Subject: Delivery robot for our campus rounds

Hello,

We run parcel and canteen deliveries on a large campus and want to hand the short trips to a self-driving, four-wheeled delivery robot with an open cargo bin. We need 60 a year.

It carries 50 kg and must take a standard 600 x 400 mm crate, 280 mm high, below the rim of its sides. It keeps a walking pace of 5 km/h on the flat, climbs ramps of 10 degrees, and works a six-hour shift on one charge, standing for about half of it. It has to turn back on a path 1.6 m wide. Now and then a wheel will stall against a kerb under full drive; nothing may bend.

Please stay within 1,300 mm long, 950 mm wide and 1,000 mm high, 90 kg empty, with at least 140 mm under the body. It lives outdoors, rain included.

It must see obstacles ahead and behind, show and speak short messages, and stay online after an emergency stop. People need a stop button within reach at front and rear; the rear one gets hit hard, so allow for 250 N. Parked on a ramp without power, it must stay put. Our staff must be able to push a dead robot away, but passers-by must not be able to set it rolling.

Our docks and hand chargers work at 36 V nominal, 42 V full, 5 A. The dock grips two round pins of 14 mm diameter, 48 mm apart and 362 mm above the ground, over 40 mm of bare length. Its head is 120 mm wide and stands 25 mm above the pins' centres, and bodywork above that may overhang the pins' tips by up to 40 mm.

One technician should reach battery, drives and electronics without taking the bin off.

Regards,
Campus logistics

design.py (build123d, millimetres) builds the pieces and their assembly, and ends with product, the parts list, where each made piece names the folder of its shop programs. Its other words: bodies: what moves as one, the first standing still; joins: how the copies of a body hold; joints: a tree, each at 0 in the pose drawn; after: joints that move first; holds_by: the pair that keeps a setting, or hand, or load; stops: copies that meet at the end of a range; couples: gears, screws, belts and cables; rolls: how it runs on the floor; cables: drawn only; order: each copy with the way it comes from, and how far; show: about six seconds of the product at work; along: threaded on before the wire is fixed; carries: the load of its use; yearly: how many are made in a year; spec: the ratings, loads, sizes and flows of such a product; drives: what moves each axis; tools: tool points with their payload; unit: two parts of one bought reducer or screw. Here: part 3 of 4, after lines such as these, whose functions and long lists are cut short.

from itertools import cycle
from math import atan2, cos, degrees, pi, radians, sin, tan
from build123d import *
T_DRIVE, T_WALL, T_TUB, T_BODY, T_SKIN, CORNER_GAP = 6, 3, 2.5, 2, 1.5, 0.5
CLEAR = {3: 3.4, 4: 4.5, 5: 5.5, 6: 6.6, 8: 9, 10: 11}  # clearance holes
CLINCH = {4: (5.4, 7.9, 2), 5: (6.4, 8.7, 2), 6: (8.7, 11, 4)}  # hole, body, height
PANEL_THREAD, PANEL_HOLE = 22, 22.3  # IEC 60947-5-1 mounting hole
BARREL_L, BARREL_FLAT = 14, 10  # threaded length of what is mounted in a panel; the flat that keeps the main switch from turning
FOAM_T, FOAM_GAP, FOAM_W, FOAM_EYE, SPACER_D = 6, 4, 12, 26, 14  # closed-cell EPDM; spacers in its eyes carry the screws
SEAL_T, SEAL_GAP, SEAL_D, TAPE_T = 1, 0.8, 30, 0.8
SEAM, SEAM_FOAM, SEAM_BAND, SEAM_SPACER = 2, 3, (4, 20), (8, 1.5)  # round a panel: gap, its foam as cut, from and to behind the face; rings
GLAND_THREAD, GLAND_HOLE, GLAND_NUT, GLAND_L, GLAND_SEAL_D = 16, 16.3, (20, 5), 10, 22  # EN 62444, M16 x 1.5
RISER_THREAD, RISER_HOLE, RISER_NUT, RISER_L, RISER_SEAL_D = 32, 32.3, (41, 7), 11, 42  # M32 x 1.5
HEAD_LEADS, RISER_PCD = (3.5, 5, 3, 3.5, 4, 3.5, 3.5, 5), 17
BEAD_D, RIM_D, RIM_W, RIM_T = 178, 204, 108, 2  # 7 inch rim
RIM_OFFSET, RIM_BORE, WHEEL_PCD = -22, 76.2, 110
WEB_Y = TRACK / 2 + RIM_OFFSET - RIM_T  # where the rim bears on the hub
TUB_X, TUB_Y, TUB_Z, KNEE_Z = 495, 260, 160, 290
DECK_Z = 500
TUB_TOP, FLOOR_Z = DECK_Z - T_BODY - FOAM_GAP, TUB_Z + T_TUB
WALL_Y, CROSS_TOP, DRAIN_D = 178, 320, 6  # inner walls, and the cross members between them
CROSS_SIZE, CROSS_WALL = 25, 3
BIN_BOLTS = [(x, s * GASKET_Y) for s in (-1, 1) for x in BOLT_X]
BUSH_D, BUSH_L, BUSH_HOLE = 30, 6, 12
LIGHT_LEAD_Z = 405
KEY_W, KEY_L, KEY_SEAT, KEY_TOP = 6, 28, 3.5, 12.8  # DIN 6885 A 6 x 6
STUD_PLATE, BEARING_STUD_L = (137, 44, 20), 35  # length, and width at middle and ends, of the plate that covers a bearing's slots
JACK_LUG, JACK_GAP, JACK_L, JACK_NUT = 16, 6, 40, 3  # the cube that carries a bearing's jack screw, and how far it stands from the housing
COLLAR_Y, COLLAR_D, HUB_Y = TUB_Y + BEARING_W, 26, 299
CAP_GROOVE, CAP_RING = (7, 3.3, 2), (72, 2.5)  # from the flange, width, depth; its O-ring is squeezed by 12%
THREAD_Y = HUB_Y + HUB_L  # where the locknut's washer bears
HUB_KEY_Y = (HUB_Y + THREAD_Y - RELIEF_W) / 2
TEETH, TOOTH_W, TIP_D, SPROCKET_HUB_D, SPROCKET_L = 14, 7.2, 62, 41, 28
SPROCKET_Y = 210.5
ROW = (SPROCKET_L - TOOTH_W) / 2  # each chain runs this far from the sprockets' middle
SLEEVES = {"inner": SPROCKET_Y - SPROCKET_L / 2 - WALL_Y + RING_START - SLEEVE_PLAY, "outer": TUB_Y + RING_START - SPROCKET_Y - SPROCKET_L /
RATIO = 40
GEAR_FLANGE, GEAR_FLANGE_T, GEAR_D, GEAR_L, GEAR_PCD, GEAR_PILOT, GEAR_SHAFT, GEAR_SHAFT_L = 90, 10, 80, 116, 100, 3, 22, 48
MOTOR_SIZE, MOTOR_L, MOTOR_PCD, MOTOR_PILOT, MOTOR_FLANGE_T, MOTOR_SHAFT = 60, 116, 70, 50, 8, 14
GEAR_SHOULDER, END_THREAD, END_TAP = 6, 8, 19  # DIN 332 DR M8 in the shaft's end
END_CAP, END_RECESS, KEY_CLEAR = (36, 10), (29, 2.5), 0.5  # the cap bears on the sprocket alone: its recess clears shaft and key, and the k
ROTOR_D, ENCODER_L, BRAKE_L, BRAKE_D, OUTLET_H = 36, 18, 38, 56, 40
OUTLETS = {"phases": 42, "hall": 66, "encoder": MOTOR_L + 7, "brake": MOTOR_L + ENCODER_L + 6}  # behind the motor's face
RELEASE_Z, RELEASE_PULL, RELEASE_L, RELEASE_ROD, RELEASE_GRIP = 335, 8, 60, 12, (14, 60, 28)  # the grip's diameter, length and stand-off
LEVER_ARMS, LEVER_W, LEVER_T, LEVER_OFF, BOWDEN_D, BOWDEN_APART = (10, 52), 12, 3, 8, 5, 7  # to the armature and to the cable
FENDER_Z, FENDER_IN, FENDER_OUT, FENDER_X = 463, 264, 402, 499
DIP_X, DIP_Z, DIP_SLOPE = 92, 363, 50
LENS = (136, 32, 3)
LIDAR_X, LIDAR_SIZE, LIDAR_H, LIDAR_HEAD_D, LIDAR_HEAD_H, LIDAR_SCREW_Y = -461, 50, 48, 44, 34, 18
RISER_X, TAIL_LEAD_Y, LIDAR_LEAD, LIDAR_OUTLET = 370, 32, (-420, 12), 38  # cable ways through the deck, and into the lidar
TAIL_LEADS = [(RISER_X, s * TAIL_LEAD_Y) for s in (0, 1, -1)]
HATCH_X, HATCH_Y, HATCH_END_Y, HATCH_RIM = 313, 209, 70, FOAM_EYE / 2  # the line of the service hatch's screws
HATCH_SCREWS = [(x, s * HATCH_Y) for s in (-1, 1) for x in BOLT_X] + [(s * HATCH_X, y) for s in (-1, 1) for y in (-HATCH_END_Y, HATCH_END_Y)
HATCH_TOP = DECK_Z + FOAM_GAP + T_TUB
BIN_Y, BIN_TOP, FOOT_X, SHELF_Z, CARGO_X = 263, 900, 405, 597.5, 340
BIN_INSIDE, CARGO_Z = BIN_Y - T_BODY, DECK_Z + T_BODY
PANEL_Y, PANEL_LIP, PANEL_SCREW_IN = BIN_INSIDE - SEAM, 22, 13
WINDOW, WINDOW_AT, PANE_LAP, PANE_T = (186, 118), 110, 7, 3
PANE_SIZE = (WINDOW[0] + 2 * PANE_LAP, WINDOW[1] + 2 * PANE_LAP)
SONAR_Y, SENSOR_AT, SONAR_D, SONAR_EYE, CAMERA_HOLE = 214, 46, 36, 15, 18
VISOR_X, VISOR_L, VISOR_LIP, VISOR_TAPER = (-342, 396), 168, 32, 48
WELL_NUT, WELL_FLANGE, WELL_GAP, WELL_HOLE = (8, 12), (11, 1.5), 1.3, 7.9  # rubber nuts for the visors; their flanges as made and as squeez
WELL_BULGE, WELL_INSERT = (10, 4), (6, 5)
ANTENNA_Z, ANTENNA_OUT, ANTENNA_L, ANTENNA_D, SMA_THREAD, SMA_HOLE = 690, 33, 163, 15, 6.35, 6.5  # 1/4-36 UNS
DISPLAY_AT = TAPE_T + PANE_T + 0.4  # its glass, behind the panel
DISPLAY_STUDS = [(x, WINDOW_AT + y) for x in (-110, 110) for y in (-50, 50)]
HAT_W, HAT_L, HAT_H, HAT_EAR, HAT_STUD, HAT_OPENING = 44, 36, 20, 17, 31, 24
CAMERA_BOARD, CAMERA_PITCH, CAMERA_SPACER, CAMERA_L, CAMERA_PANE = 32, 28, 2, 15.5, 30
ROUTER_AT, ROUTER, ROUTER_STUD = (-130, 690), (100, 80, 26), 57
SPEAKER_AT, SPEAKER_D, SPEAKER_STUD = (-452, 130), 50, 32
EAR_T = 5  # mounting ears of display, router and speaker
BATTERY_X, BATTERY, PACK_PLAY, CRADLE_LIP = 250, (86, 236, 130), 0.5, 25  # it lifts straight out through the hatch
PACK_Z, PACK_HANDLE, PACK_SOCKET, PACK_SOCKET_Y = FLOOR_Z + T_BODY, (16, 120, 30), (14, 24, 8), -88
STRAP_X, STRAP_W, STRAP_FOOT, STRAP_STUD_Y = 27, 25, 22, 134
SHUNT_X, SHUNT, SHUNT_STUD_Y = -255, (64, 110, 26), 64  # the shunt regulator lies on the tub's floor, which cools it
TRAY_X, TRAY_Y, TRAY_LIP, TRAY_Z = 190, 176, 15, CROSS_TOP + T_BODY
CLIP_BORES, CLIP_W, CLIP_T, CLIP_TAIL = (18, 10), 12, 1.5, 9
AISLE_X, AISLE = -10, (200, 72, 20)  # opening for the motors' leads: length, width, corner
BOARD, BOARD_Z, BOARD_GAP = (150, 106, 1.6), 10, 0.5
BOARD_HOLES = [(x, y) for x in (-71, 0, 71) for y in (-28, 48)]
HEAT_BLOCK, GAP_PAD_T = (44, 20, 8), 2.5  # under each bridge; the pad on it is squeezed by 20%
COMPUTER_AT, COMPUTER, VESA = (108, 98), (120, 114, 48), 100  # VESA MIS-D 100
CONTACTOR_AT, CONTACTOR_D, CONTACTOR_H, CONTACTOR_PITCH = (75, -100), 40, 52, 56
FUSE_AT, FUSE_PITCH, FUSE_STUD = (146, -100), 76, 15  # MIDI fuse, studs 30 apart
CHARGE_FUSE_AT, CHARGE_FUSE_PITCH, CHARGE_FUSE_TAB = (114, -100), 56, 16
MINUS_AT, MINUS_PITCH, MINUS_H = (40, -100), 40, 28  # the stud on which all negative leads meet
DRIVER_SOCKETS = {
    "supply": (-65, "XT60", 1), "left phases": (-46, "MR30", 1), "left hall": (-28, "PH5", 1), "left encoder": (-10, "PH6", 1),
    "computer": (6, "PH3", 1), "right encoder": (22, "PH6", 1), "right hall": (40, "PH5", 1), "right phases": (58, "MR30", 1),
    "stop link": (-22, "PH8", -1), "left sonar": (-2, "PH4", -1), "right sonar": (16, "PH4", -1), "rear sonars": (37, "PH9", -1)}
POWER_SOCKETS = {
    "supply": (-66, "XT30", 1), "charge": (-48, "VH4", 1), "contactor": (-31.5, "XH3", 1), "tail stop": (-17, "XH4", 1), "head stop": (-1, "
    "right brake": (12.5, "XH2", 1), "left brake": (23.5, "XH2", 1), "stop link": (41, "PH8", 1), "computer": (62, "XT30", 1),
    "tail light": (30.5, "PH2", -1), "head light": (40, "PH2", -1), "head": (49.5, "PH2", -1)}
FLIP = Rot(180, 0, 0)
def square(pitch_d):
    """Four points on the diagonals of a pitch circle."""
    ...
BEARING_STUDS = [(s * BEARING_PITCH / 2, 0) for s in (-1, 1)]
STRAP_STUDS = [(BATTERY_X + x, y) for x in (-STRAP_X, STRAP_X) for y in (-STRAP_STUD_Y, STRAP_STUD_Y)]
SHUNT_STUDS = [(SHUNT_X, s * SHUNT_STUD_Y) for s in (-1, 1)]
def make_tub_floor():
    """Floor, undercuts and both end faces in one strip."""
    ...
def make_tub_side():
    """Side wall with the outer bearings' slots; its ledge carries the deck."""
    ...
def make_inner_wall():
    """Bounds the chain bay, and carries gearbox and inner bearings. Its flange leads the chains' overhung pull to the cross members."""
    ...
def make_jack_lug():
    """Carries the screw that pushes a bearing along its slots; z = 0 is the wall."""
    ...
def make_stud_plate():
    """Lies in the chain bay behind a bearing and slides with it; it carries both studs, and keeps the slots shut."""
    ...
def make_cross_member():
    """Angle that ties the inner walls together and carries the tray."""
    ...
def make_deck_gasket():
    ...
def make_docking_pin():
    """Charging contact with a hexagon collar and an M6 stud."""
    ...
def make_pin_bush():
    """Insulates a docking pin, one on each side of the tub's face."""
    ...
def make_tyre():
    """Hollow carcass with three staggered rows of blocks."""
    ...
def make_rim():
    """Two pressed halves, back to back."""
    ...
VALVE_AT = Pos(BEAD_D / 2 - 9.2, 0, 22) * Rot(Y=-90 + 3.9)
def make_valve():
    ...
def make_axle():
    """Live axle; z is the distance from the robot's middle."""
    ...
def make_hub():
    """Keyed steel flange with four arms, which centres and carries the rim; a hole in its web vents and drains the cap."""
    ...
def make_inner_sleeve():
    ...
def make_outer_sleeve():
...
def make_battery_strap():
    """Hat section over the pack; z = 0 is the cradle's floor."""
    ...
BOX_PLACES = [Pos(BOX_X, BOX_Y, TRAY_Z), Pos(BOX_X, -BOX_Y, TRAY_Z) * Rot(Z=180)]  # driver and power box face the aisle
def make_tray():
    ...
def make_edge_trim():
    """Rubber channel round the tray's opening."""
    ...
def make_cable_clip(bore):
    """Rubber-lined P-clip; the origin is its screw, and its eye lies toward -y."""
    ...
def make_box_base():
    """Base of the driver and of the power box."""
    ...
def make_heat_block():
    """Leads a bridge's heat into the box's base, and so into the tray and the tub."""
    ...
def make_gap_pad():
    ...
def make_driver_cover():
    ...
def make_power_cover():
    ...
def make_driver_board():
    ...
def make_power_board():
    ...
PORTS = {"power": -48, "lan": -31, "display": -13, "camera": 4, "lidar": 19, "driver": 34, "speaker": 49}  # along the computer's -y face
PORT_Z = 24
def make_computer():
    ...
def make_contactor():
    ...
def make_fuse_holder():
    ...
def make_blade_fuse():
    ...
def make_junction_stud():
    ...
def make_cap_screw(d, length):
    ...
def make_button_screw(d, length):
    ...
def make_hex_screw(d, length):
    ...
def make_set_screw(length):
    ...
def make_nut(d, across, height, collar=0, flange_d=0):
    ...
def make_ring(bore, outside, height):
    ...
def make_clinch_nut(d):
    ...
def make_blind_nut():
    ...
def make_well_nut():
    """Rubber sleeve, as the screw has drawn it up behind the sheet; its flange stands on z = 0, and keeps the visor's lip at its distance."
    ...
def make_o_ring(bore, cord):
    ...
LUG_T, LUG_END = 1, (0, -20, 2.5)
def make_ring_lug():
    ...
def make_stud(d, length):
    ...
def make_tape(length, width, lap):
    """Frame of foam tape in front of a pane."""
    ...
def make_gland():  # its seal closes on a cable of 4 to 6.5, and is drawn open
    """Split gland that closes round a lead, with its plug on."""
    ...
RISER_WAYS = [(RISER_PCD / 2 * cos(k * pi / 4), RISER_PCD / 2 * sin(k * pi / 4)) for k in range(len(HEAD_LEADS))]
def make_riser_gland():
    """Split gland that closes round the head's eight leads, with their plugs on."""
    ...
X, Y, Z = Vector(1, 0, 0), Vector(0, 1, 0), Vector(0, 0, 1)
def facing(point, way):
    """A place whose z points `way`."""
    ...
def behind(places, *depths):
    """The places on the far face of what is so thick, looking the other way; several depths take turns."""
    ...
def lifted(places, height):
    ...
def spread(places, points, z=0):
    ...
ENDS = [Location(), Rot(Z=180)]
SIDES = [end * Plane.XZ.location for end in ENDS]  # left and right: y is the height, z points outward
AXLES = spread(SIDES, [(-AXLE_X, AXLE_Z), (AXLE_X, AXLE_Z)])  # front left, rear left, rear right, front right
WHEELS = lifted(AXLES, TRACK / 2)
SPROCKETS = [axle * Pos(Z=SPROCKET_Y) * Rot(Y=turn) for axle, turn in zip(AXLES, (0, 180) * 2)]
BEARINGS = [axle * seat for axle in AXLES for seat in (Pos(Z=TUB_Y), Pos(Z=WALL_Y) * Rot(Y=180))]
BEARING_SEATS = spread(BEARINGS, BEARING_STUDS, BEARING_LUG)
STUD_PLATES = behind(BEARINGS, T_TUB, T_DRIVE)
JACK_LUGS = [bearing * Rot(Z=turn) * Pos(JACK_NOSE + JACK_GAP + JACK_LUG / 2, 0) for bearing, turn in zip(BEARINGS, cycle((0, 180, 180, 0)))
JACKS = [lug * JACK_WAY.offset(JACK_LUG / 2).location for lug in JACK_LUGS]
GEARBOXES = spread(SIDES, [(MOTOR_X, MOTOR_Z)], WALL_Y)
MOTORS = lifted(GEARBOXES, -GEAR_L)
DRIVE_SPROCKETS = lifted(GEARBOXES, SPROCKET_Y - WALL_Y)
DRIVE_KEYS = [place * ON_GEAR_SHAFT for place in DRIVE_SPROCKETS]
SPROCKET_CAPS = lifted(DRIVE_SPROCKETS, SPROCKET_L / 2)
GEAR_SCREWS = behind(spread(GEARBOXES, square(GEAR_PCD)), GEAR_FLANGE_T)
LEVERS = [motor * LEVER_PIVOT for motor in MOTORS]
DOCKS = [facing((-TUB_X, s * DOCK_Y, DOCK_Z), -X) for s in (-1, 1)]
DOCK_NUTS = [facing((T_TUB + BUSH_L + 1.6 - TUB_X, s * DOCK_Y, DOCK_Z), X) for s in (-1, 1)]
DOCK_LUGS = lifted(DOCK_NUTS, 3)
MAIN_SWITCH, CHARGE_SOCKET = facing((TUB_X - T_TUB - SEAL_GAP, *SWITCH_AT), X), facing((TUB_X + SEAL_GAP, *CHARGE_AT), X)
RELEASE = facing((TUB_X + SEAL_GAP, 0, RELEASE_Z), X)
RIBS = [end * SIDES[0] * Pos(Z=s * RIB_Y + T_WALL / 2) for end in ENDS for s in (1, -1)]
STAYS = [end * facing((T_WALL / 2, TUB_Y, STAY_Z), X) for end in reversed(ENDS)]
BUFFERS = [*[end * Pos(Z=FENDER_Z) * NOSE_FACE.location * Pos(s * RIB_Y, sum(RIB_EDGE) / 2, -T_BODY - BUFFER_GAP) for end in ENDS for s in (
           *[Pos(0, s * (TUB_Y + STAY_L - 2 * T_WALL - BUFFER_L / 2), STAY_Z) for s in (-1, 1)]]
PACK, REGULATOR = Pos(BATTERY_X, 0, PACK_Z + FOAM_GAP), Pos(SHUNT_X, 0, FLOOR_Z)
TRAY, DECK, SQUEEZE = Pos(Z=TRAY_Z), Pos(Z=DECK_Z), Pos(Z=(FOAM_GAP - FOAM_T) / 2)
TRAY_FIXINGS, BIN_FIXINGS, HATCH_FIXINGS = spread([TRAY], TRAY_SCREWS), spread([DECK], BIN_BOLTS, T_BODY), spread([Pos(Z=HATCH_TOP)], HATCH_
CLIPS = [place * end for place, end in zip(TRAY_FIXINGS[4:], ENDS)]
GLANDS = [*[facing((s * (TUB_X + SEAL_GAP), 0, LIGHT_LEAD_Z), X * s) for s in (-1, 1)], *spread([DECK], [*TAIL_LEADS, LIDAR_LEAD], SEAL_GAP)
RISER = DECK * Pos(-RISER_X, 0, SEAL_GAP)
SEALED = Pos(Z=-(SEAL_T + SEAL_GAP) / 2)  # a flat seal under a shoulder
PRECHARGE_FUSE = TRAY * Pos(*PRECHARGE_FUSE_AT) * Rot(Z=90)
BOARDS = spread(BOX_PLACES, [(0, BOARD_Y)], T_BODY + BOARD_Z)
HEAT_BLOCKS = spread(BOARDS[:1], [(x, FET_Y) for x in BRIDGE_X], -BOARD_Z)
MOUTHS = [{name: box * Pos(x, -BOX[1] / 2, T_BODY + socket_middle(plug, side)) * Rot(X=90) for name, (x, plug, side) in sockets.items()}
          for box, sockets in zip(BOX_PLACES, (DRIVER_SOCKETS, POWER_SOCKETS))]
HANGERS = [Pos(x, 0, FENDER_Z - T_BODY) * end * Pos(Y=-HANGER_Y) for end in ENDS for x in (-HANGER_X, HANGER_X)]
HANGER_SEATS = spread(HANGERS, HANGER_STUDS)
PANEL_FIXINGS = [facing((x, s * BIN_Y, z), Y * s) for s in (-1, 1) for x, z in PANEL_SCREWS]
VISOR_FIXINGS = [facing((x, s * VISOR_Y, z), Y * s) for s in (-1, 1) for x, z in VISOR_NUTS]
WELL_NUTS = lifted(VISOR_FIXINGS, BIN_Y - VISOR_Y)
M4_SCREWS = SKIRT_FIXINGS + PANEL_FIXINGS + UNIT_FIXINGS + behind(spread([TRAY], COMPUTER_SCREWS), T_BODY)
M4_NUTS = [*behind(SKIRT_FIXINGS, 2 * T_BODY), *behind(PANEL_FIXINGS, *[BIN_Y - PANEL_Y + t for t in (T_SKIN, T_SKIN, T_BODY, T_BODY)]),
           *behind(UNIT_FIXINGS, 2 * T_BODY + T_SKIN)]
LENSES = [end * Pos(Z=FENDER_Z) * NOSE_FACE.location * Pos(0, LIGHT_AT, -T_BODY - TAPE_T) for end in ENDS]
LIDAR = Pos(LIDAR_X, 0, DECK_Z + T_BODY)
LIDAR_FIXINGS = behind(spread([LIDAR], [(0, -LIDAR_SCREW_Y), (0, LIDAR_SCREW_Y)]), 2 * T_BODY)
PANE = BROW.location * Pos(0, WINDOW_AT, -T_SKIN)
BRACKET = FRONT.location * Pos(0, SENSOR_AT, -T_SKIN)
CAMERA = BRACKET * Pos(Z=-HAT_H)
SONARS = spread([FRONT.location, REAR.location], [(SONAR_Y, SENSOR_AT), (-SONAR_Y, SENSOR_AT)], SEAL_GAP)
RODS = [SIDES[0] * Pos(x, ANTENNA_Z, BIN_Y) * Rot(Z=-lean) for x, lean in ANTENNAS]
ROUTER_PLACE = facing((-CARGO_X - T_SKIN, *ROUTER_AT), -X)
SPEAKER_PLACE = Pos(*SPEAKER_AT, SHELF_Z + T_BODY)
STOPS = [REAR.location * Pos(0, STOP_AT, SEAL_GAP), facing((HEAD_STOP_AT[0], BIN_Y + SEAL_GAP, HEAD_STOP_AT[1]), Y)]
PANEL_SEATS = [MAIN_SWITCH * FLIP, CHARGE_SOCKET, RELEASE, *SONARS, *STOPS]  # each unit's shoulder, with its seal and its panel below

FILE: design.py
EAR_STUDS = [*behind(spread([BROW.location], DISPLAY_STUDS), 0), *spread([ROUTER_PLACE], [(-ROUTER_STUD, 0), (ROUTER_STUD, 0)], -T_SKIN),
             *spread([SPEAKER_PLACE], [(0, -SPEAKER_STUD), (0, SPEAKER_STUD)], -T_BODY)]
BRACKET_STUDS = behind(spread([BRACKET], [(-HAT_STUD, 0), (HAT_STUD, 0)]), -T_SKIN)

if __name__ == "__main__":
    tub_side, inner_wall, cross_member, docking_pin, pin_bush = make_tub_side(), make_inner_wall(), make_cross_member(), make_docking_pin(), make_pin_bush()

    tyre, rim, valve, axle, hub, hub_cap, key = make_tyre(), make_rim(), make_valve(), make_axle(), make_hub(), make_hub_cap(), make_key()
    housing, ring, sprocket, double_sprocket = make_bearing_housing(), make_bearing_ring(), make_sprocket(), make_double_sprocket()
    short_chain, long_chain, sprocket_spacer, sprocket_cap = make_chain("short"), make_chain("long"), make_sprocket_spacer(), make_sprocket_cap()
    gearbox, output, sun = make_gearbox_housing(), make_gearbox_output(), make_gearbox_input()
    stator, rotor, encoder, brake, lever = make_motor_stator(), make_motor_rotor(), make_motor_encoder(), make_motor_brake(), make_brake_lever()
    inner_sleeve, outer_sleeve, jack_lug, stud_plate, o_ring = make_inner_sleeve(), make_outer_sleeve(), make_jack_lug(), make_stud_plate(), make_o_ring(*CAP_RING)
    hanger, lap_seal, blade_fuse, well_nut, well_insert = make_fender_hanger(), make_lap_seal(), make_blade_fuse(), make_well_nut(), make_ring(4, *WELL_INSERT)
    jack_screw, end_screw, visor_screw, flange_nut = make_hex_screw(6, JACK_L), make_hex_screw(END_THREAD, 20), make_button_screw(4, 16), make_nut(5, 8, 5, 2.1, 11.8)
    rib, stay, buffer, heat_block, gap_pad, stop_button = make_nose_rib(), make_fender_stay(), make_rib_buffer(), make_heat_block(), make_gap_pad(), make_stop_button()
    fender, nose_plate, lens, led_strip, visor = make_fender(), make_nose_plate(), make_light_lens(), make_led_strip(), make_visor()
    sonar, transducer, antenna, strap, box_base = make_ultrasonic_sensor(), make_transducer(), make_antenna(), make_battery_strap(), make_box_base()
    cap_screw = {d: make_cap_screw(d, length) for d, length in ((2, 6), (4, 12), (5, 20), (6, 20), (8, 16))}
    button = {d: make_button_screw(d, length) for d, length in ((3, 8), (4, 8), (5, 10), (6, 16))}
    lidar_screw, lidar_washer, thin_nut, lug = make_button_screw(3, 12), make_ring(3.2, 7, 0.5), make_nut(6, 10, JACK_NUT), make_ring_lug()
    set_screw = {length: make_set_screw(length) for length in (5, 8)}
    clinch = {d: make_clinch_nut(d) for d in CLINCH}
    lock_nut = {d: make_nut(d, *size) for d, size in {3: (5.5, 2.4, 1.6), 5: (8, 4.7, 1.5), 6: (10, 5.2, 1.8), 10: (16, 8.4, 3), 16: (24, 14.8, 4.8)}.items()}
    washer = {d: make_ring(*size) for d, size in {10: (10.5, 20, 2), 16: (17, 30, 3)}.items()}
    wide_washer, gland_seal, hanger_stud = make_ring(6.4, 18, 1.6), make_ring(GLAND_THREAD, GLAND_SEAL_D, SEAL_T), make_stud(5, 12)
    stud, short_stud, standoff = {3: make_stud(3, 12), 5: make_stud(5, 16), 10: make_stud(10, BEARING_STUD_L)}, make_stud(3, 8), make_ring(3, 4.2, T_BODY + BOARD_Z)
    panel_nut, antenna_nut, lens_tape = make_nut(PANEL_THREAD, 27, 5), make_nut(SMA_THREAD, 9, 3), make_tape(*LENS[:2], 5)
    gland, gland_nut, panel_seal = make_gland(), make_nut(GLAND_THREAD, *GLAND_NUT), make_ring(PANEL_THREAD, SEAL_D, SEAL_T)
    spacer, seam_spacer, blind_nut = make_ring(CLEAR[6], SPACER_D, FOAM_GAP), make_ring(CLEAR[4], *SEAM_SPACER), make_blind_nut()
    assembly = Compound(children=[
        Pos(Z=TUB_Z) * make_tub_floor(),  # Tub floor-1
        *[place * tub_side for place in lifted(SIDES, TUB_Y)],  # Tub side
        *[place * inner_wall for place in lifted(SIDES, WALL_Y + T_DRIVE)],  # Inner wall
        *[end * Pos(-TRAY_X, 0, CROSS_TOP) * FLIP * cross_member for end in ENDS],  # Cross member
        *[place * jack_lug for place in JACK_LUGS],  # Jack lug
        *[place * rib for place in RIBS],  # Nose rib
        *[place * stay for place in STAYS],  # Fender stay
        *[place * buffer for place in BUFFERS],  # Rib buffer
        *[place * tyre for place in WHEELS],  # Tyre
        *[place * rim for place in WHEELS],  # Rim
        *[place * VALVE_AT * valve for place in WHEELS],  # Valve
        *[place * axle for place in AXLES],  # Axle
        *[place * inner_sleeve for place in lifted(AXLES, SPROCKET_Y - SPROCKET_L / 2 - SLEEVES["inner"])],  # Inner sleeve
        *[place * outer_sleeve for place in lifted(AXLES, SPROCKET_Y + SPROCKET_L / 2)],  # Outer sleeve
        *[place * hub for place in lifted(AXLES, HUB_Y)],  # Hub
        *[place * washer[16] for place in lifted(AXLES, THREAD_Y)],  # Axle washer
        *[place * lock_nut[16] for place in lifted(AXLES, THREAD_Y + 3)],  # Axle locknut
        *[place * cap_screw[8] for place in spread(AXLES, square(WHEEL_PCD), WEB_Y + 2 * RIM_T)],  # Wheel bolt, thread lock
        *[place * o_ring for place in lifted(AXLES, WEB_Y + CAP_GROOVE[0] + CAP_GROOVE[1] / 2)],  # Cap O-ring
        *[place * hub_cap for place in lifted(AXLES, WEB_Y + 2 * RIM_T)],  # Hub cap
        *[place * housing for place in BEARINGS],  # Bearing housing
        *[place * ring for place in BEARINGS],  # Bearing inner ring
        *[place * at * set_screw[5] for place in BEARINGS for at in RING_SCREWS],  # Bearing set screw, nylon patch
        *[place * stud_plate for place in STUD_PLATES],  # Stud plate
        *[place * stud[10] for place in behind(spread(STUD_PLATES, BEARING_STUDS), -T_WALL)],  # Stud M10
        *[place * washer[10] for place in BEARING_SEATS],  # Bearing washer
        *[place * lock_nut[10] for place in lifted(BEARING_SEATS, 2)],  # Bearing locknut
        *[place * jack_screw for place in lifted(JACKS, JACK_L - JACK_LUG - JACK_GAP)],  # Jack screw
        *[place * thin_nut for place in JACKS],  # Jack nut
        *[place * key for place in [*lifted(AXLES, SPROCKET_Y), *lifted(DRIVE_KEYS, KEY_CLEAR), *lifted(AXLES, HUB_KEY_Y)]],  # Key
        *[place * sprocket for place in SPROCKETS],  # Axle sprocket
        *[place * double_sprocket for place in DRIVE_SPROCKETS],  # Drive sprocket
        *[place * sprocket_spacer for place in lifted(GEARBOXES, GEAR_SHOULDER)],  # Sprocket spacer
        *[place * sprocket_cap for place in SPROCKET_CAPS],  # Sprocket cap
        *[place * end_screw for place in lifted(SPROCKET_CAPS, END_CAP[1])],  # End screw, thread lock
        *[place * SPROCKET_SCREW * set_screw[8] for place in SPROCKETS + DRIVE_KEYS],  # Sprocket set screw, thread lock
        *[place * Pos(Z=-ROW) * short_chain for place in DRIVE_SPROCKETS],  # Short chain
        *[place * Pos(Z=ROW) * Rot(Y=180) * long_chain for place in DRIVE_SPROCKETS],  # Long chain
        *[place * gearbox for place in GEARBOXES],  # Gearbox housing
        *[place * output for place in GEARBOXES],  # Gearbox output
        *[place * sun for place in GEARBOXES],  # Gearbox input
        *[place * CLAMP_SCREW * cap_screw[4] for place in GEARBOXES],  # Clamp screw, thread lock
        *[place * cap_screw[6] for place in GEAR_SCREWS],  # Gearbox screw, thread lock
        *[place * stator for place in MOTORS],  # Motor stator
        *[place * rotor for place in MOTORS],  # Motor rotor
        *[place * encoder for place in MOTORS],  # Motor encoder
        *[place * brake for place in MOTORS],  # Motor brake
        *[place * lever for place in LEVERS],  # Brake lever
        *[place * cap_screw[5] for place in behind(spread(MOTORS, square(MOTOR_PCD)), MOTOR_FLANGE_T)],  # Motor screw, thread lock
        *[place * clinch[6] for place in behind(GEAR_SCREWS, GEAR_FLANGE_T + T_DRIVE) + behind(BIN_FIXINGS, 2 * T_BODY + FOAM_GAP + T_TUB)],  # Clinch nut M6
        *[place * docking_pin for place in lifted(DOCKS, BUSH_L)],  # Docking pin
        *[place * pin_bush for place in DOCKS + behind(DOCKS, T_TUB)],  # Pin bush
        *[place * wide_washer for place in behind(DOCKS, T_TUB + BUSH_L)],  # Pin washer
        *[place * thin_nut for place in DOCK_NUTS],  # Pin nut
        *[place * lug for place in DOCK_LUGS],  # Ring lug
        *[place * lock_nut[6] for place in lifted(DOCK_LUGS, LUG_T)],  # Pin locknut
        MAIN_SWITCH * make_main_switch(),  # Main switch-1
        CHARGE_SOCKET * make_charge_socket(),  # Charge socket-1
        CHARGE_SOCKET * make_socket_cap(),  # Socket cap-1
        RELEASE * make_release_housing(),  # Release housing-1
        RELEASE * make_release_handle(),  # Release handle-1
        RELEASE * make_release_lock(),  # Release lock-1
        *[place * SEALED * panel_seal for place in PANEL_SEATS],  # Panel seal
        *[place * panel_nut for place in behind(PANEL_SEATS, *[SEAL_GAP + t for t in [T_TUB] * 3 + [T_SKIN] * 2 + [T_BODY] * 4])],  # Panel nut
        Pos(BATTERY_X, 0, FLOOR_Z) * make_battery_cradle(),  # Battery cradle-1
        Pos(BATTERY_X, 0, PACK_Z) * SQUEEZE * make_battery_pad(),  # Battery pad-1
        PACK * make_battery(),  # Battery-1
        *[Pos(BATTERY_X + x, 0, PACK_Z) * strap for x in (-STRAP_X, STRAP_X)],  # Battery strap
        REGULATOR * make_shunt_regulator(),  # Shunt regulator-1
        *[Pos(x, y, TUB_Z) * stud[5] for x, y in STRAP_STUDS + SHUNT_STUDS],  # Stud M5
        *[Pos(x, y, PACK_Z + T_WALL) * lock_nut[5] for x, y in STRAP_STUDS + SHUNT_STUDS],  # Locknut M5
        TRAY * make_tray(),  # Tray-1
        TRAY * Pos(AISLE_X, 0) * make_edge_trim(),  # Edge trim-1
        CLIPS[0] * make_cable_clip(CLIP_BORES[0]),  # Large cable clip-1
        CLIPS[1] * make_cable_clip(CLIP_BORES[1]),  # Small cable clip-1
        *[place * button[5] for place in TRAY_FIXINGS[:4] + lifted(CLIPS, T_BODY)],  # Tray screw, thread lock
        *[place * clinch[5] for place in behind(TRAY_FIXINGS, T_BODY + CROSS_WALL)],  # Clinch nut M5
        *[place * box_base for place in BOX_PLACES],  # Box base
        *[place * standoff for place in spread(BOARDS, BOARD_HOLES, -T_BODY - BOARD_Z)],  # Standoff
        *[place * heat_block for place in HEAT_BLOCKS],  # Heat block
        *[place * gap_pad for place in lifted(HEAT_BLOCKS, (HEAT_BLOCK[2] + BOARD_Z) / 2)],  # Gap pad
        BOARDS[0] * make_driver_board(),  # Driver board-1
        BOARDS[1] * make_power_board(),  # Power board-1
        BOX_PLACES[0] * Pos(Z=T_BODY) * make_driver_cover(),  # Driver cover-1
        BOX_PLACES[1] * Pos(Z=T_BODY) * make_power_cover(),  # Power cover-1
        TRAY * Pos(*COMPUTER_AT) * make_computer(),  # Computer-1
        TRAY * Pos(*CONTACTOR_AT) * make_contactor(),  # Contactor-1
        TRAY * Pos(*FUSE_AT) * make_fuse_holder(),  # Fuse holder-1
        TRAY * Pos(*CHARGE_FUSE_AT) * blade_fuse,  # Charge fuse-1
        PRECHARGE_FUSE * blade_fuse,  # Precharge fuse-1
        TRAY * Pos(*MINUS_AT) * make_junction_stud(),  # Junction stud-1
        Pos(Z=TUB_TOP) * SQUEEZE * make_deck_gasket(),  # Deck gasket-1
        *[place * spacer for place in spread([Pos(Z=TUB_TOP)], BIN_BOLTS) + spread([DECK], HATCH_SCREWS)],  # Spacer
        DECK * make_deck(),  # Deck-1
        *[place * blind_nut for place in behind(spread([DECK], HATCH_SCREWS), T_BODY)],  # Blind clinch nut M6
        DECK * SQUEEZE * make_hatch_gasket(),  # Hatch gasket-1
        Pos(Z=HATCH_TOP) * make_hatch(),  # Hatch-1
        *[place * button[6] for place in HATCH_FIXINGS],  # Hatch screw, nylon patch
        *[end * Pos(0, -FENDER_IN, DIP_Z) * fender for end in ENDS],  # Fender
        *[place * hanger for place in HANGERS],  # Fender hanger
        *[place * hanger_stud for place in behind(HANGER_SEATS, -T_BODY)],  # Short stud M5
        *[place * flange_nut for place in behind(HANGER_SEATS, T_BODY)],  # Hanger locknut
        *[end * Pos(Z=FENDER_Z) * nose_plate for end in ENDS],  # Nose plate
        *[place * lens_tape for place in lifted(LENSES, TAPE_T)],  # Lens tape
        *[place * lens for place in LENSES],  # Light lens
        *[place * led_strip for place in lifted(LENSES, -LENS[2])],  # LED strip
        *[place * gland for place in GLANDS],  # Cable gland
        *[place * SEALED * gland_seal for place in GLANDS],  # Gland seal
        *[place * gland_nut for place in behind(GLANDS, *[SEAL_GAP + t for t in [T_TUB] * 2 + [T_BODY] * 4])],  # Gland nut
        RISER * make_riser_gland(),  # Riser gland-1
        RISER * SEALED * make_ring(RISER_THREAD, RISER_SEAL_D, SEAL_T),  # Riser seal-1
        behind([RISER], SEAL_GAP + T_BODY)[0] * make_nut(RISER_THREAD, *RISER_NUT),  # Riser nut-1
        LIDAR * Pos(Z=-T_BODY) * make_lidar_cradle(),  # Lidar cradle-1
        LIDAR * make_lidar_body(),  # Lidar body-1
        LIDAR * Pos(Z=LIDAR_H) * make_lidar_head(),  # Lidar head-1
        *[LIDAR * Pos(Z=LIDAR_H) * eye * make_lidar_lens() for eye in LIDAR_EYES],  # Lidar lens
        *[place * lidar_washer for place in LIDAR_FIXINGS],  # Sealing washer
        *[place * lidar_screw for place in lifted(LIDAR_FIXINGS, 0.5)],  # Lidar screw, nylon patch
        *[place * button[3] for place in spread(BOARDS, BOARD_HOLES, BOARD[2])],  # Screw M3, thread lock
        DECK * make_bin_floor(),  # Bin floor-1
        *[DECK * Pos(s * RISER_X, 0) * lap_seal for s in (-1, 1)],  # Lap seal
        SIDES[0] * Pos(Z=BIN_Y) * make_left_bin_side(),  # Left bin side-1
        SIDES[0] * Pos(Z=-BIN_INSIDE) * make_right_bin_side(),  # Right bin side-1
        facing((-CARGO_X, 0, CARGO_Z), X) * make_front_bulkhead(),  # Front bulkhead-1
        ENDS[1] * facing((-CARGO_X, 0, CARGO_Z), X) * make_rear_bulkhead(),  # Rear bulkhead-1
        *[place * button[6] for place in BIN_FIXINGS],  # Bin bolt, thread lock
        FRONT.location * make_front_panel(),  # Front panel-1
        REAR.location * make_rear_panel(),  # Rear panel-1
        make_head_seal(),  # Head seal-1
        make_tail_seal(),  # Tail seal-1
        *[place * seam_spacer for place in lifted(PANEL_FIXINGS, PANEL_Y - BIN_Y)],  # Seam spacer
        *[Pos(x, 0, BIN_TOP + T_SKIN) * end * visor for x, end in zip(VISOR_X, ENDS)],  # Visor
        *[place * well_nut for place in WELL_NUTS],  # Well nut
        *[place * well_insert for place in lifted(WELL_NUTS, -WELL_NUT[1])],  # Well nut insert
        *[place * visor_screw for place in VISOR_FIXINGS],  # Visor screw, nylon patch
        *[place * button[4] for place in M4_SCREWS],  # Screw M4, thread lock
        *[place * clinch[4] for place in M4_NUTS],  # Clinch nut M4
        PANE * make_tape(*PANE_SIZE, PANE_LAP),  # Window tape-1
        PANE * Pos(Z=-TAPE_T) * make_window(),  # Window-1
        PANE * make_display(),  # Display-1
        BRACKET * Pos(Z=-TAPE_T) * make_ring(CAMERA_HOLE + 1, CAMERA_PANE, TAPE_T),  # Camera tape-1
        BRACKET * Pos(Z=-TAPE_T) * make_camera_pane(),  # Camera pane-1
        BRACKET * make_camera_bracket(),  # Camera bracket-1
        CAMERA * make_camera(),  # Camera-1
        *[place * cap_screw[2] for place in behind(spread([CAMERA], CAMERA_SCREWS), CAMERA_SPACER + 1.6)],  # Camera screw, thread lock
        *[place * sonar for place in SONARS],  # Ultrasonic sensor
        *[place * transducer for place in SONARS],  # Transducer
        *[place * antenna for place in RODS],  # Antenna
        *[place * antenna_nut for place in behind(RODS, T_BODY)],  # Antenna nut
        ROUTER_PLACE * make_router(),  # Router-1
        SPEAKER_PLACE * make_speaker(),  # Speaker-1
        *[place * stop_button for place in STOPS],  # Stop button
        *[place * stud[3] for place in EAR_STUDS],  # Stud M3
        *[place * short_stud for place in BRACKET_STUDS],  # Short stud M3
        *[place * lock_nut[3] for place in lifted(EAR_STUDS[:-2], T_SKIN + EAR_T) + lifted(EAR_STUDS[-2:], T_BODY + EAR_T) + lifted(BRACKET_STUDS, T_SKIN + T_BODY)],  # Locknut M3
    ])


# ---------------------------------------------------------------- harness

def at(place, *point):
    return (place * Pos(*point)).position


def lead(d, colour, *corners, bend=3.5, ends=("frame", "frame")):
    """A cable through the corners, each rounded to `bend` diameters; ends: the bodies on which it starts and ends."""
    corners = [Vector(c) for c in corners]
    ways = [(b - a).normalized() for a, b in zip(corners, corners[1:])]
    through = [(ends[0], corners[0], ways[0])]
    for corner, before, after in zip(corners[1:], ways, ways[1:]):
        run = bend * d * tan(radians(before.get_angle(after) / 2))
        through += [("frame", corner - before * run, before), ("frame", corner + after * run, after)] if run > 0.01 else [("frame", corner, after)]
    through.append((ends[1], corners[-1], ways[-1]))
    return {"d": d, "finish": colour + " plastic", "through": [[body, tuple(p), tuple(way)] for body, p, way in through]}


def plugged(box, name, out=30, pin=0):
    """From a socket of the driver (0) or the power box (1) straight out into the aisle."""
    plug = (DRIVER_SOCKETS, POWER_SOCKETS)[box][name][1]
    return [at(MOUTHS[box][name], pin, 0, k) for k in (-6 if plug.startswith(("XT", "VH")) else -2.5, out)]


def port(name, out=36):
    """From a port of the computer straight out into the aisle."""
    return [at(TRAY * Pos(*COMPUTER_AT), PORTS[name], 4 - COMPUTER[1] / 2 - k, PORT_Z) for k in (0, out)]


def level(point, z):
    point = Vector(point)
    return Vector(point.X, point.Y, z)

def over(start, z, end):
    """Up from the last point of `start`, across at the height z, and down to the last point of `end`."""
    return [*start, level(start[-1], z), level(end[-1], z), *end[::-1]]


def motor_lead(side, name, socket):
    start = at(MOTORS[side], 0, OUTLET_H, -OUTLETS[name])
    if name == "phases":
        return lead(6, "orange", start, level(start, socket[1].Z), *socket[::-1])
    return lead(3.5, "grey", *over([start], start.Z + 15, socket))


def clipped(start, end, across, up):
    """From a socket to the middle of the aisle, along it, and out through the front (0) or the rear clip (1)."""
    half = CLIP_BORES[end] / 2
    entry, exit = (at(CLIPS[end], x, across - half - CLIP_TAIL, up + half + CLIP_T) for x in (18, -30))
    return [start[0], Vector(start[0].X, entry.Y, start[0].Z), entry, exit]


def head_lead(k, start, *end):
    """Through the front clip, up the riser as the k-th of eight, and on to its device."""
    riser = at(RISER, *RISER_WAYS[k], 0)
    return lead(HEAD_LEADS[k], "black", *clipped(start, 0, 0.75 * RISER_WAYS[k][1], -0.75 * RISER_WAYS[k][0]), level(riser, 430), level(riser, Vector(end[0]).Z), *end)


BYPASS_X, BYPASS_Y = (TRAY_X + 8, HATCH_X + 15), 149  # leads to the tail leave the battery's way out free


def bypass(side, z):
    return [Vector(x, side * BYPASS_Y, z) for x in BYPASS_X]


def astern(start, side, z, end):
    """Up from the last point of `start`, past the battery at the height z, and down to the last point of `end`."""
    return [*start, level(start[-1], z), *bypass(side, z), level(end[-1], z), *end[::-1]]


def tail_lead(d, colour, start, across, up, z, *end):
    """Through the rear clip, along the tray's edge and past the battery at the height z."""
    *way, exit = clipped(start, 1, across, up)
    return lead(d, colour, *way, (BYPASS_X[0], exit.Y, exit.Z), *bypass(1, z), *end)


def bowden(k, side):
    """From a brake's lever through the arm that takes its sheath, under the gearbox and past the battery to the handle."""
    start, arm = (at(LEVERS[k], 0, -LEVER_ARMS[1], z) for z in (LEVER_T / 2, LEVER_OFF + BRAKE_L))
    end = [at(RELEASE, side * BOWDEN_APART / 2, 0, z - RELEASE_L) for z in (-60, 0, 4)]
    return lead(BOWDEN_D, "black", start, arm, (start.X, side * BYPASS_Y, start.Z), (start.X + 105, side * BYPASS_Y, 275), (BYPASS_X[1], side * BYPASS_Y, 275), *end,
                bend=8, ends=(BRAKE_LEVERS[k], "brake release"))


BRAKE_LEVERS = ("left brake lever", "right brake lever")
PACK_POLES = [at(PACK, 0, PACK_SOCKET_Y + s * 5, BATTERY[2] + PACK_SOCKET[2]) for s in (-1, 1)]
FUSE_POSTS = [at(TRAY * Pos(*FUSE_AT), 0, s * FUSE_STUD, 26) for s in (-1, 1)]
CHARGE_TABS = [at(TRAY * Pos(*CHARGE_FUSE_AT), 0, s * CHARGE_FUSE_TAB, 24) for s in (-1, 1)]
PRECHARGE_TABS = [at(PRECHARGE_FUSE, 0, s * CHARGE_FUSE_TAB, 24) for s in (-1, 1)]
CHARGE_POLES = [[at(CHARGE_SOCKET * Rot(Z=turn), 4, 0, -22 - k) for k in (0, out)] for turn, out in ((0, 40), (120, 30), (240, 50))]  # plus, minus, inhibit
CONTACTOR_POSTS = [at(TRAY * Pos(*CONTACTOR_AT), s * 10, 0, CONTACTOR_H + 8) for s in (1, -1)]
SWITCH_POSTS = [[at(MAIN_SWITCH, s * 11, 0, -42 - k) for k in (0, 40)] for s in (-1, 1)]
REGULATOR_POSTS = [at(REGULATOR, s * 10, -42, SHUNT[2] + 8) for s in (1, -1)]
RELEASE_SWITCH = [at(RELEASE, 0, 10, z) for z in (-48, -28)]
LIGHT_WAYS = [[(s * (TUB_X - 40), 0, LIGHT_LEAD_Z), (s * (TUB_X + 33), 0, LIGHT_LEAD_Z), at(lens, 0, 0, -LENS[2] - 6)] for s, lens in zip((-1, 1), LENSES)]
COIL, MINUS = at(TRAY * Pos(*CONTACTOR_AT), 0, CONTACTOR_D / 2, 20), at(TRAY * Pos(*MINUS_AT), 0, 0, MINUS_H)

# Rails
#   36 V (30 to 42 V), 30 A at most: battery, 40 A fuse, main switch, then the power box and, through the contactor, driver and shunt regulator
#   24 V, 2 A, from the power box, through the first stop loop: contactor coil 0.25 A, two brakes of 0.3 A, and the switch of the precharge
#   12 V, 5 A, from the power box: computer 2.5 A, display 0.5 A, router 0.5 A, two lights of 0.2 A, the driver's logic in a stop,
#     and, through the second stop loop, its gate drivers
#   5 V, 0.5 A, from the driver: Hall sensors, encoders, ultrasonic sensors; camera, lidar and speaker take 5 V from the computer's USB
# Loads and inputs
#   each motor: a driver channel that draws 15 A at most, and gives the winding 15 A lasting and 30 A at peak, by 3 x 2.5 mm2 and an
#     MR30 plug; its Hall sensors, encoder and thermistor: driver inputs
#   braking current goes into the pack; what a full or parted pack doesn't take, the shunt regulator burns above 42.6 V
#   contactor: the power box fills the driver's capacitors through 50 ohm, and the driver closes it when their voltage has risen.
#     If that voltage doesn't fall in a stop, the contact has welded, and the driver doesn't start again.
#     The thin precharge lead (0.84 A at most) has a 2 A fuse of its own, which 2.5 mm2 join to the contactor's load stud
#   each brake: a switched 24 V output of the power box, released by the driver over the stop link, or by the key-locked handle under the tail
#   stop buttons on head and tail: two normally closed contacts each, in two loops. The first, with the release handle's switch,
#     drops contactor, precharge and brakes; the second takes the gate drivers' supply. The driver reads both; the computer stays on
#   charging, 5 A, through the 7.5 A fuse to the pack's side of the main switch: from the docking pins through the power box's fuse
#     and ideal diode, or from the socket, whose plug grounds the third contact and so holds the contactor open and the brakes on
#   ultrasonic sensors: each has its own lead and echo input; one trigger fires front left and rear right, the other front right and rear left
#   the grounds of stop link and RS-232 each pass a 50 mA PTC on the driver, so that the motors' current returns by its minus lead alone
# Wires of 5 are 4 mm2, those of 3.6 are 2.5 mm2. The glands are split, so all leads are made beforehand with their plugs.
# Plugs, cable ties and all lugs but the docking pins' are left out
CABLES = [
    lead(5, "red", *over([PACK_POLES[0]], 372, [FUSE_POSTS[0]])),
    lead(5, "black", *over([PACK_POLES[1]], 428, [MINUS])),
    lead(5, "red", *astern([FUSE_POSTS[1]], -1, 400, SWITCH_POSTS[0])),
    lead(5, "red", *astern([CONTACTOR_POSTS[0]], -1, 412, SWITCH_POSTS[1])),
    lead(5, "red", *over([CONTACTOR_POSTS[1]], 448, plugged(0, "supply", 30, -3.6))),
    lead(5, "black", *over([MINUS], 440, plugged(0, "supply", 30, 3.6))),
    lead(3.6, "red", *over([CONTACTOR_POSTS[0]], 404, plugged(1, "supply", 20, 2.5))),
    lead(3.6, "black", *over([MINUS], 372, plugged(1, "supply", 20, -2.5))),
    lead(3.6, "red", *over([CONTACTOR_POSTS[1]], 420, [REGULATOR_POSTS[0]])),
    lead(3.6, "black", *over([MINUS], 412, [REGULATOR_POSTS[1]])),
    lead(3, "red", *over([CHARGE_TABS[0]], 364, [FUSE_POSTS[1]])),
    lead(3, "red", *astern([CHARGE_TABS[1]], 1, 390, CHARGE_POLES[0])),
    lead(3, "black", *astern([MINUS], 1, 398, CHARGE_POLES[1])),
    lead(2, "grey", *astern(plugged(1, "charge", 20, 6), 1, 382, CHARGE_POLES[2])),
    lead(3, "red", *over(plugged(1, "charge", 20, -6), 394, [CHARGE_TABS[1]])),
    *[lead(3, colour, *clipped(plugged(1, "charge", pin=pin), 0, 0.75 * pin, -1.6), at(lug, *LUG_END) - Z * 20, at(lug, *LUG_END))
      for lug, pin, colour in zip(DOCK_LUGS, (-2, 2), ("red", "black"))],
    lead(3.5, "grey", COIL, level(COIL + Y * 56, plugged(1, "contactor")[0].Z), *plugged(1, "contactor", 26, -1.2)[::-1]),
    lead(3.6, "red", *over([CONTACTOR_POSTS[1]], 396, [PRECHARGE_TABS[0]])),
    lead(2, "red", *over(plugged(1, "contactor", 16, 2.5), 388, [PRECHARGE_TABS[1]])),
    tail_lead(4, "yellow", plugged(1, "tail stop"), 2.05, 2.05, 352, level(RELEASE_SWITCH[0], 375), RELEASE_SWITCH[0]),
    lead(4, "yellow", *over([RELEASE_SWITCH[1]], 388, [(*TAIL_LEADS[0], DECK_Z)])[:-1], (*TAIL_LEADS[0], at(STOPS[0], 0, 0, -80).Z), at(STOPS[0], 0, 0, -80), at(STOPS[0], 0, 0, -38)),
    *[tail_lead(4, "black", plugged(0, "rear sonars", pin=5 * s), -2.05, 2.05 * s, 364 + 4 * s, (*way, 440), (*way, at(sonar, 0, 0, -60).Z), at(sonar, 0, 0, -60), at(sonar, 0, 0, -24))
      for s, way, sonar in zip((1, -1), TAIL_LEADS[1:], SONARS[2:])],
    lead(5, "grey", *plugged(0, "stop link", 25), *plugged(1, "stop link", 25)[::-1]),
    *[motor_lead(k, name, plugged(0, f"{side} {name}", out)) for k, side in enumerate(("left", "right")) for name, out in (("phases", 32), ("hall", 38), ("encoder", 48))],
    *[motor_lead(k, "brake", plugged(1, f"{side} brake", 22)) for k, side in enumerate(("left", "right"))],
    *[lead(3, colour, *over(plugged(1, "computer", 20, pin), 372 + pin, [end + X * pin for end in port("power", 50)])) for pin, colour in ((-2.5, "red"), (2.5, "black"))],
    lead(3.5, "grey", *over(plugged(0, "computer", 20), 376, port("driver"))),
    lead(4, "black", *clipped(port("lidar"), 0, 2, 1.8), (*LIDAR_LEAD, 430), (*LIDAR_LEAD, LIDAR.position.Z + LIDAR_OUTLET), at(LIDAR, LIDAR_SIZE / 2, LIDAR_LEAD[1], LIDAR_OUTLET)),
    lead(4, "black", *clipped(plugged(1, "head light"), 0, -2, 1.8), *LIGHT_WAYS[0]),
    tail_lead(4, "black", plugged(1, "tail light"), 2.05, -2.05, 344, *LIGHT_WAYS[1]),
    head_lead(0, plugged(1, "head"), at(PANE, 20, 0, -60), at(PANE, 20, 0, -DISPLAY_AT - 21)),
    head_lead(1, port("display"), at(PANE, -20, 0, -60), at(PANE, -20, 0, -DISPLAY_AT - 21)),
    head_lead(2, port("speaker"), at(SPEAKER_PLACE, 0, 0, 64), at(SPEAKER_PLACE, 0, 0, 24)),
    head_lead(3, plugged(0, "right sonar"), at(SONARS[1], 0, 0, -60), at(SONARS[1], 0, 0, -24)),
    head_lead(4, port("camera"), at(CAMERA, 0, 0, -CAMERA_SPACER - 6.6)),
    head_lead(5, plugged(0, "left sonar"), at(SONARS[0], 0, 0, -60), at(SONARS[0], 0, 0, -24)),
    head_lead(6, plugged(1, "head stop"), at(STOPS[1], 0, 0, -80), at(STOPS[1], 0, 0, -38)),
    head_lead(7, port("lan"), at(ROUTER_PLACE, ROUTER[0] / 2, -22, 14)),
    lead(3.5, "black", at(PANE, 40, 0, -DISPLAY_AT - 21), at(PANE, 40, 0, -60), *[at(ROUTER_PLACE, ROUTER[0] / 2 + k, 22, 14) for k in (30, 0)]),
    *[lead(2, "black", at(ROUTER_PLACE, -ROUTER[0] / 2, y, 14), at(ROUTER_PLACE, -ROUTER[0] / 2 - 20, y, 14), at(rod, 0, 0, -30), at(rod, 0, 0, -10)) for rod, y in zip(RODS, (-20, 20))],
    *[bowden(k, side) for k, side in enumerate((-1, 1))],
]


# ---------------------------------------------------------------- product

def n(name, *numbers):
    """The names of these copies; a pair (first, last) gives a run."""
    return [f"{name}-{k}" for number in numbers for k in (range(number[0], number[1] + 1) if isinstance(number, tuple) else [number])]


def run(name, index, count):
    """The index-th lot of `count` copies."""
    return n(name, (index * count + 1, (index + 1) * count))


def put(copies, *moves):
    """A step of assembly; the moves lead from its place outward."""
    copies = [copies] if isinstance(copies, str) else copies
    if len(moves) == 1:
        return {"put": copies, "from": tuple(moves[0].normalized()), "travel": moves[0].length}
    return {"put": copies, "path": [tuple(move) for move in moves]} if moves else {"put": copies}


def group(name, steps, *moves):
    """Steps that are done aside, and the way in of what they give."""
    return [{"group": name, "steps": steps}, put("@" + name, *moves)]


def thread(d, pitch, start, end, male=False):
    return {"male": male, "d": d, "pitch": pitch, "from": tuple(start), "to": tuple(end)}


def made(folder, material, finish, **more):
    return {"folder": folder, "material": material, "finish": finish, **more}


def bought(name, material, finish, grams, *threads):
    return {"bought": name, "material": material, "finish": finish, "grams": grams, **({"threads": list(threads)} if threads else {})}


SHEET, STEEL, CAST_ALLOY = "aluminium 5052-H32", "steel C45", "aluminium A380"
WHITE, BLUE = "#cfd0d2 paint", "#0b3fb8 paint"
WHEEL = "pneumatic wheel 16 x 6-7, knobby tyre on a steel rim"
BEARING = "flange bearing UCFL204, sealed"
GEARBOX = f"planetary gearbox 80 mm, {RATIO}:1, 110 N m, output in taper roller bearings for 4 kN radial load"
MOTOR = "brushless servo motor 36 V 500 W 3000 rpm 1.6 N m with Hall sensors, thermistor, encoder and power-off brake 24 V 2 N m with hand release"
HANDLE = "key-locking T-handle M22 for two Bowden cables, with a normally closed switch"
WELL = "well nut M4, EPDM with a brass insert"
SOCKET = "charge socket 42 V 5 A, three contacts, M22, with rubber cap"
SCANNER = "lidar scanner 5 V 2.5 W 10 Hz with motor and encoder"
SONAR = "ultrasonic sensor 5 V 0.1 W, M22"
RADIAL = [thread(6, 1, at(shift * SPROCKET_SCREW, 0, 0, 0), at(shift, 0, KEY_TOP, 0)) for shift in (Location(), ON_GEAR_SHAFT)]
BARREL = thread(PANEL_THREAD, 1.5, (0, 0, 0), (0, 0, -BARREL_L), True)
CORNERS = ("front left", "rear left", "rear right", "front right")
RING_SCREW, HUB_SCREW = "Bearing set screw, nylon patch", "Sprocket set screw, thread lock"
OUT = (-Y, Y)  # outward on the left and on the right


def wheel_body(k):
    return [*[f"{name}-{k + 1}" for name in ("Axle", "Tyre", "Rim", "Valve", "Hub", "Axle washer", "Axle locknut", "Cap O-ring", "Hub cap", "Axle sprocket", HUB_SCREW,
                                           "Inner sleeve", "Outer sleeve")],
            *n("Key", k + 1, k + 7), *run("Wheel bolt, thread lock", k, 4), *run("Bearing inner ring", k, 2), *run(RING_SCREW, k, 4)]


def tub_steps():
    steps = [put("Tub floor-1"), put(n("Stud M5", (1, 6)), -Z * 20)]
    for k, out in enumerate(OUT):
        steps += group(f"inner wall {k + 1}", [
            put(f"Inner wall-{k + 1}"), put(run("Clinch nut M6", k, 4), out * 20), put(n("Jack lug", 4 * k + 2, 4 * k + 4), -out * 20)], Z * 10, out * 130)
        steps += group(f"tub side {k + 1}", [
            put(f"Tub side-{k + 1}"), put(run("Clinch nut M6", k + 2, 4), -Z * 10, -out * 40),
            put([f"Fender stay-{k + 1}", *n("Jack lug", 4 * k + 1, 4 * k + 3)], out * 20)], out * 60)
    for k in (1, 2):
        steps += group(f"cross member {k}", [put(f"Cross member-{k}"), put(n("Clinch nut M5", k, k + 2, k + 4), -Z * 30)], Z * 220)
    return [*steps, put(n("Nose rib", 1, 2), -X * 20), put(n("Nose rib", 3, 4), X * 20),
            *[put(f"Rib buffer-{k + 1}", place.z_axis.direction * 30) for k, place in enumerate(BUFFERS)]]


def axle_steps(k):
    """Once the chain is on, both jack screws push the axle out until the chain sags by 1% of its span and the axle is square to the tub; then the
    bearings' locknuts are tightened to 30 N m, and the jack nuts locked."""
    out, up = OUT[k // 2], Z * 380
    bearing = lambda i: [f"Bearing housing-{i}", f"Bearing inner ring-{i}"]
    bolted = lambda i, *moves: [put(run("Bearing washer", i - 1, 2), *moves), put(run("Bearing locknut", i - 1, 2), *moves)]
    plate = lambda i, way, *moves: group(f"stud plate {i}", [put(f"Stud plate-{i}"), put(run("Stud M10", i - 1, 2), way * 40)], way * (BEARING_STUD_L - 1), *moves)
    jack = lambda i, *moves: group(f"jack {i}", [put(f"Jack screw-{i}"), put(f"Jack nut-{i}", JACKS[i - 1].z_axis.direction * -30)], JACKS[i - 1].z_axis.direction * 30, *moves)
    screws = [(f"{RING_SCREW}-{4 * k + 2 * i + j + 1}", (BEARINGS[2 * k + i] * screw).z_axis.direction) for i in (0, 1) for j, screw in enumerate(RING_SCREWS)]
    return [
        *plate(2 * k + 1, -out, Z * 150, -out * 40, up), *plate(2 * k + 2, out, up), put(f"Axle sprocket-{k + 1}", up),
        *group(f"axle {k + 1}", [put(f"Axle-{k + 1}"), put(bearing(2 * k + 1), -out * 170), put(f"Outer sleeve-{k + 1}", -out * 140),
                                 put(n("Key", k + 1, k + 7), AXLES[k].y_axis.direction * 40)], out * 140),
        *bolted(2 * k + 1, out * 100), put(f"Inner sleeve-{k + 1}", -out * 65, up), put(bearing(2 * k + 2), -out * 50, up), *bolted(2 * k + 2, -out * 50, up),
        *[put(name, way * 20, -out * (20 if i > 1 else -90), up) for i, (name, way) in enumerate(screws)],
        put(f"{HUB_SCREW}-{k + 1}", AXLES[k].y_axis.direction * 30, up), *jack(2 * k + 1, out * 60), *jack(2 * k + 2, -out * 20, up)]


def drive_steps(k):
    out, up, i = OUT[k], Z * 340, k + 1
    return [
        *group(f"geared motor {i}", [
            put([f"Gearbox {part}-{i}" for part in ("housing", "output", "input")]),
            put([*[f"Motor {part}-{i}" for part in ("stator", "rotor", "encoder", "brake")], f"Brake lever-{i}"], -out * 60), put(run("Motor screw, thread lock", k, 4), -out * 210),
            put(f"Clamp screw, thread lock-{i}", Z * 60), put(f"Sprocket spacer-{i}", out * 50), put(f"Key-{k + 5}", Z * 60), put(f"Drive sprocket-{i}", out * 50),
            put(f"{HUB_SCREW}-{k + 5}", Z * 50)], -out * (GEAR_SHAFT_L + 3), up),
        put(run("Gearbox screw, thread lock", k, 4), -out * 280, up),
        # The end screw is tightened to 15 N m with a ring spanner from above, against the motor's brake
        *group(f"sprocket cap {i}", [put(f"Sprocket cap-{i}"), put(f"End screw, thread lock-{i}", out * 30)], out * 14, Z * 120, -out * 50, up),
        # Each chain is laid on open, and closed by a connecting link whose clip faces away from the other chain
        {"put": [f"Short chain-{i}", f"Long chain-{i}"], "in_place": "wound"}]


def wheel_steps(k):
    """The axle's locknut is tightened to 80 N m."""
    way, i = OUT[k // 2] * 200, k + 1
    return [put(f"Hub-{i}", way), put(f"Axle washer-{i}", way), put(f"Axle locknut-{i}", way), put([f"Tyre-{i}", f"Rim-{i}", f"Valve-{i}"], way),
            put(run("Wheel bolt, thread lock", k, 4), way), put(f"Cap O-ring-{i}", way), put(f"Hub cap-{i}", way)]


def box_steps(k, name, *inside):
    return group(name + " box", [put(f"Box base-{k + 1}"), put(run("Standoff", k, 6), -Z * 20), *[put(copies, Z * 20) for copies in inside], put(name + " board-1", Z * 20),
                                 put(run("Screw M3, thread lock", k, 6), Z * 20), put(name + " cover-1", Z * 50)], Z * 80)


M4 = "Screw M4, thread lock"
BROW_IN, REAR_IN, RISE = -BROW.z_dir, -REAR.z_dir, Z * 380
ORDER = [  # tub, fender ring and bin are coated once welded, before anything but clinch parts goes on; they are listed without that pause
    *tub_steps(),
    *[step for k in range(4) for step in axle_steps(k)],
    *[step for k in range(2) for step in drive_steps(k)],
    *[step for k in range(4) for step in wheel_steps(k)],
    put(n("Pin bush", 1, 2), -X * 80), put(n("Docking pin", 1, 2), -X * 80), put(n("Pin bush", 3, 4), X * 50, RISE),
    *[put(n(name, 1, 2), X * 50, RISE) for name in ("Pin washer", "Pin nut", "Ring lug", "Pin locknut")],
    put("Panel seal-1", -X * 60, RISE), put("Main switch-1", -X * 60, RISE), put("Panel nut-1", X * 80),
    put("Panel seal-2", X * 80), put(["Charge socket-1", "Socket cap-1"], X * 80), put("Panel nut-2", -X * 50, RISE),
    put("Panel seal-3", X * 80), put(["Release housing-1", "Release handle-1", "Release lock-1"], X * 160), put("Panel nut-3", -X * 70, RISE),
    *[step for k, out in ((1, -X), (2, X)) for step in (put(f"Gland seal-{k}", out * 80), put(f"Cable gland-{k}", out * 80), put(f"Gland nut-{k}", -out * 50, RISE))],
    put("Battery cradle-1", RISE), put("Battery pad-1", RISE), put("Battery-1", RISE), put(n("Battery strap", 1, 2), RISE),
    put("Shunt regulator-1", RISE), put(n("Locknut M5", (1, 6)), RISE),
    *group("electronics", [
        put("Tray-1"), put(n("Clinch nut M4", (17, 34)), -Z * 30), put("Edge trim-1", Z * 20),
        *box_steps(0, "Driver", n("Heat block", 1, 2), n("Gap pad", 1, 2)), *box_steps(1, "Power"),
        put(["Computer-1", "Contactor-1", "Fuse holder-1", "Charge fuse-1", "Precharge fuse-1", "Junction stud-1"], Z * 80),
        put(n(M4, (17, 34)), Z * 80), put(n(M4, (35, 38)), -Z * 30)], RISE),
    put(["Large cable clip-1", "Small cable clip-1"], RISE), put(n("Tray screw, thread lock", (1, 6)), RISE),
    put("Deck gasket-1", Z * 20), put(n("Spacer", (1, 8)), Z * 20),
    *group("deck", [
        put("Deck-1"), put(n("Blind clinch nut M6", (1, 12)), -Z * 80),
        *group("fender ring", [
            put("Fender-1"), put(n("Short stud M5", (1, 4)), Z * 20), *group("right fender", [put("Fender-2"), put(n("Short stud M5", (5, 8)), Z * 20)], Z * 150),
            put("Nose plate-1", -X * 50), put("Nose plate-2", X * 50),
            *[put(f"{name}-{k + 1}", place.z_axis.direction * -150) for name in ("Lens tape", "Light lens", "LED strip") for k, place in enumerate(LENSES)],
            *[step for k in range(4) for step in group(f"hanger {k + 1}", [put(f"Fender hanger-{k + 1}"), put(run("Clinch nut M4", k, 2), -OUT[k // 2] * 20)], -Z * 150)],
            put(n("Hanger locknut", (1, 8)), -Z * 150)], -Z * 100),
        # The hangers' locknuts are tightened after these screws have drawn the hangers onto the skirts
        put(n(M4, (1, 4)), -Y * 160), put(n(M4, (5, 8)), Y * 160),
        put(["Riser seal-1", *n("Gland seal", (3, 6))], Z * 40), put(["Riser gland-1", *n("Cable gland", (3, 6))], Z * 40), put(["Riser nut-1", *n("Gland nut", (3, 6))], -Z * 160),
        put("Lidar cradle-1", Z * 40), put(["Lidar body-1", "Lidar head-1", *n("Lidar lens", 1, 2)], Z * 40),
        put(n("Sealing washer", 1, 2), -Z * 160), put(n("Lidar screw, nylon patch", 1, 2), -Z * 160)], Z * 200),
    *group("bin", [
        put("Bin floor-1"), put(n("Stud M3", 7, 8), -Z * 120),
        *group("front bulkhead", [put("Front bulkhead-1"), put(n("Stud M3", 5, 6), X * 20)], Z * 120), put("Rear bulkhead-1", Z * 420),
        put("Left bin side-1", -Y * 30), put("Right bin side-1", Y * 30),
        put("Router-1", -X * 200), put(n("Locknut M3", 5, 6), -X * 200), put("Speaker-1", Z * 20, -X * 100), put(n("Locknut M3", 7, 8), Z * 30, -X * 100),
        put(n("Antenna", 1, 2), -Y * 30), put("Antenna nut-1", Y * 20, -X * 200), put("Antenna nut-2", Y * 20, -X * 200),
        put("Panel seal-9", Y * 60), put("Stop button-2", Y * 60), put("Panel nut-9", -Y * 50, -X * 200),
        *[put(run("Well nut", k, 4) + run("Well nut insert", k, 4), out * 20) for k, out in enumerate(OUT)], put(n("Visor", 1, 2), Z * 50),
        *[put(run("Visor screw, nylon patch", k, 4), out * 70) for k, out in enumerate(OUT)]], Z * 120),
    put(n("Bin bolt, thread lock", (1, 8)), Z * 440),
    {"put": n("Lap seal", 1, 2), "in_place": "poured"},  # gunned in through the open head and tail
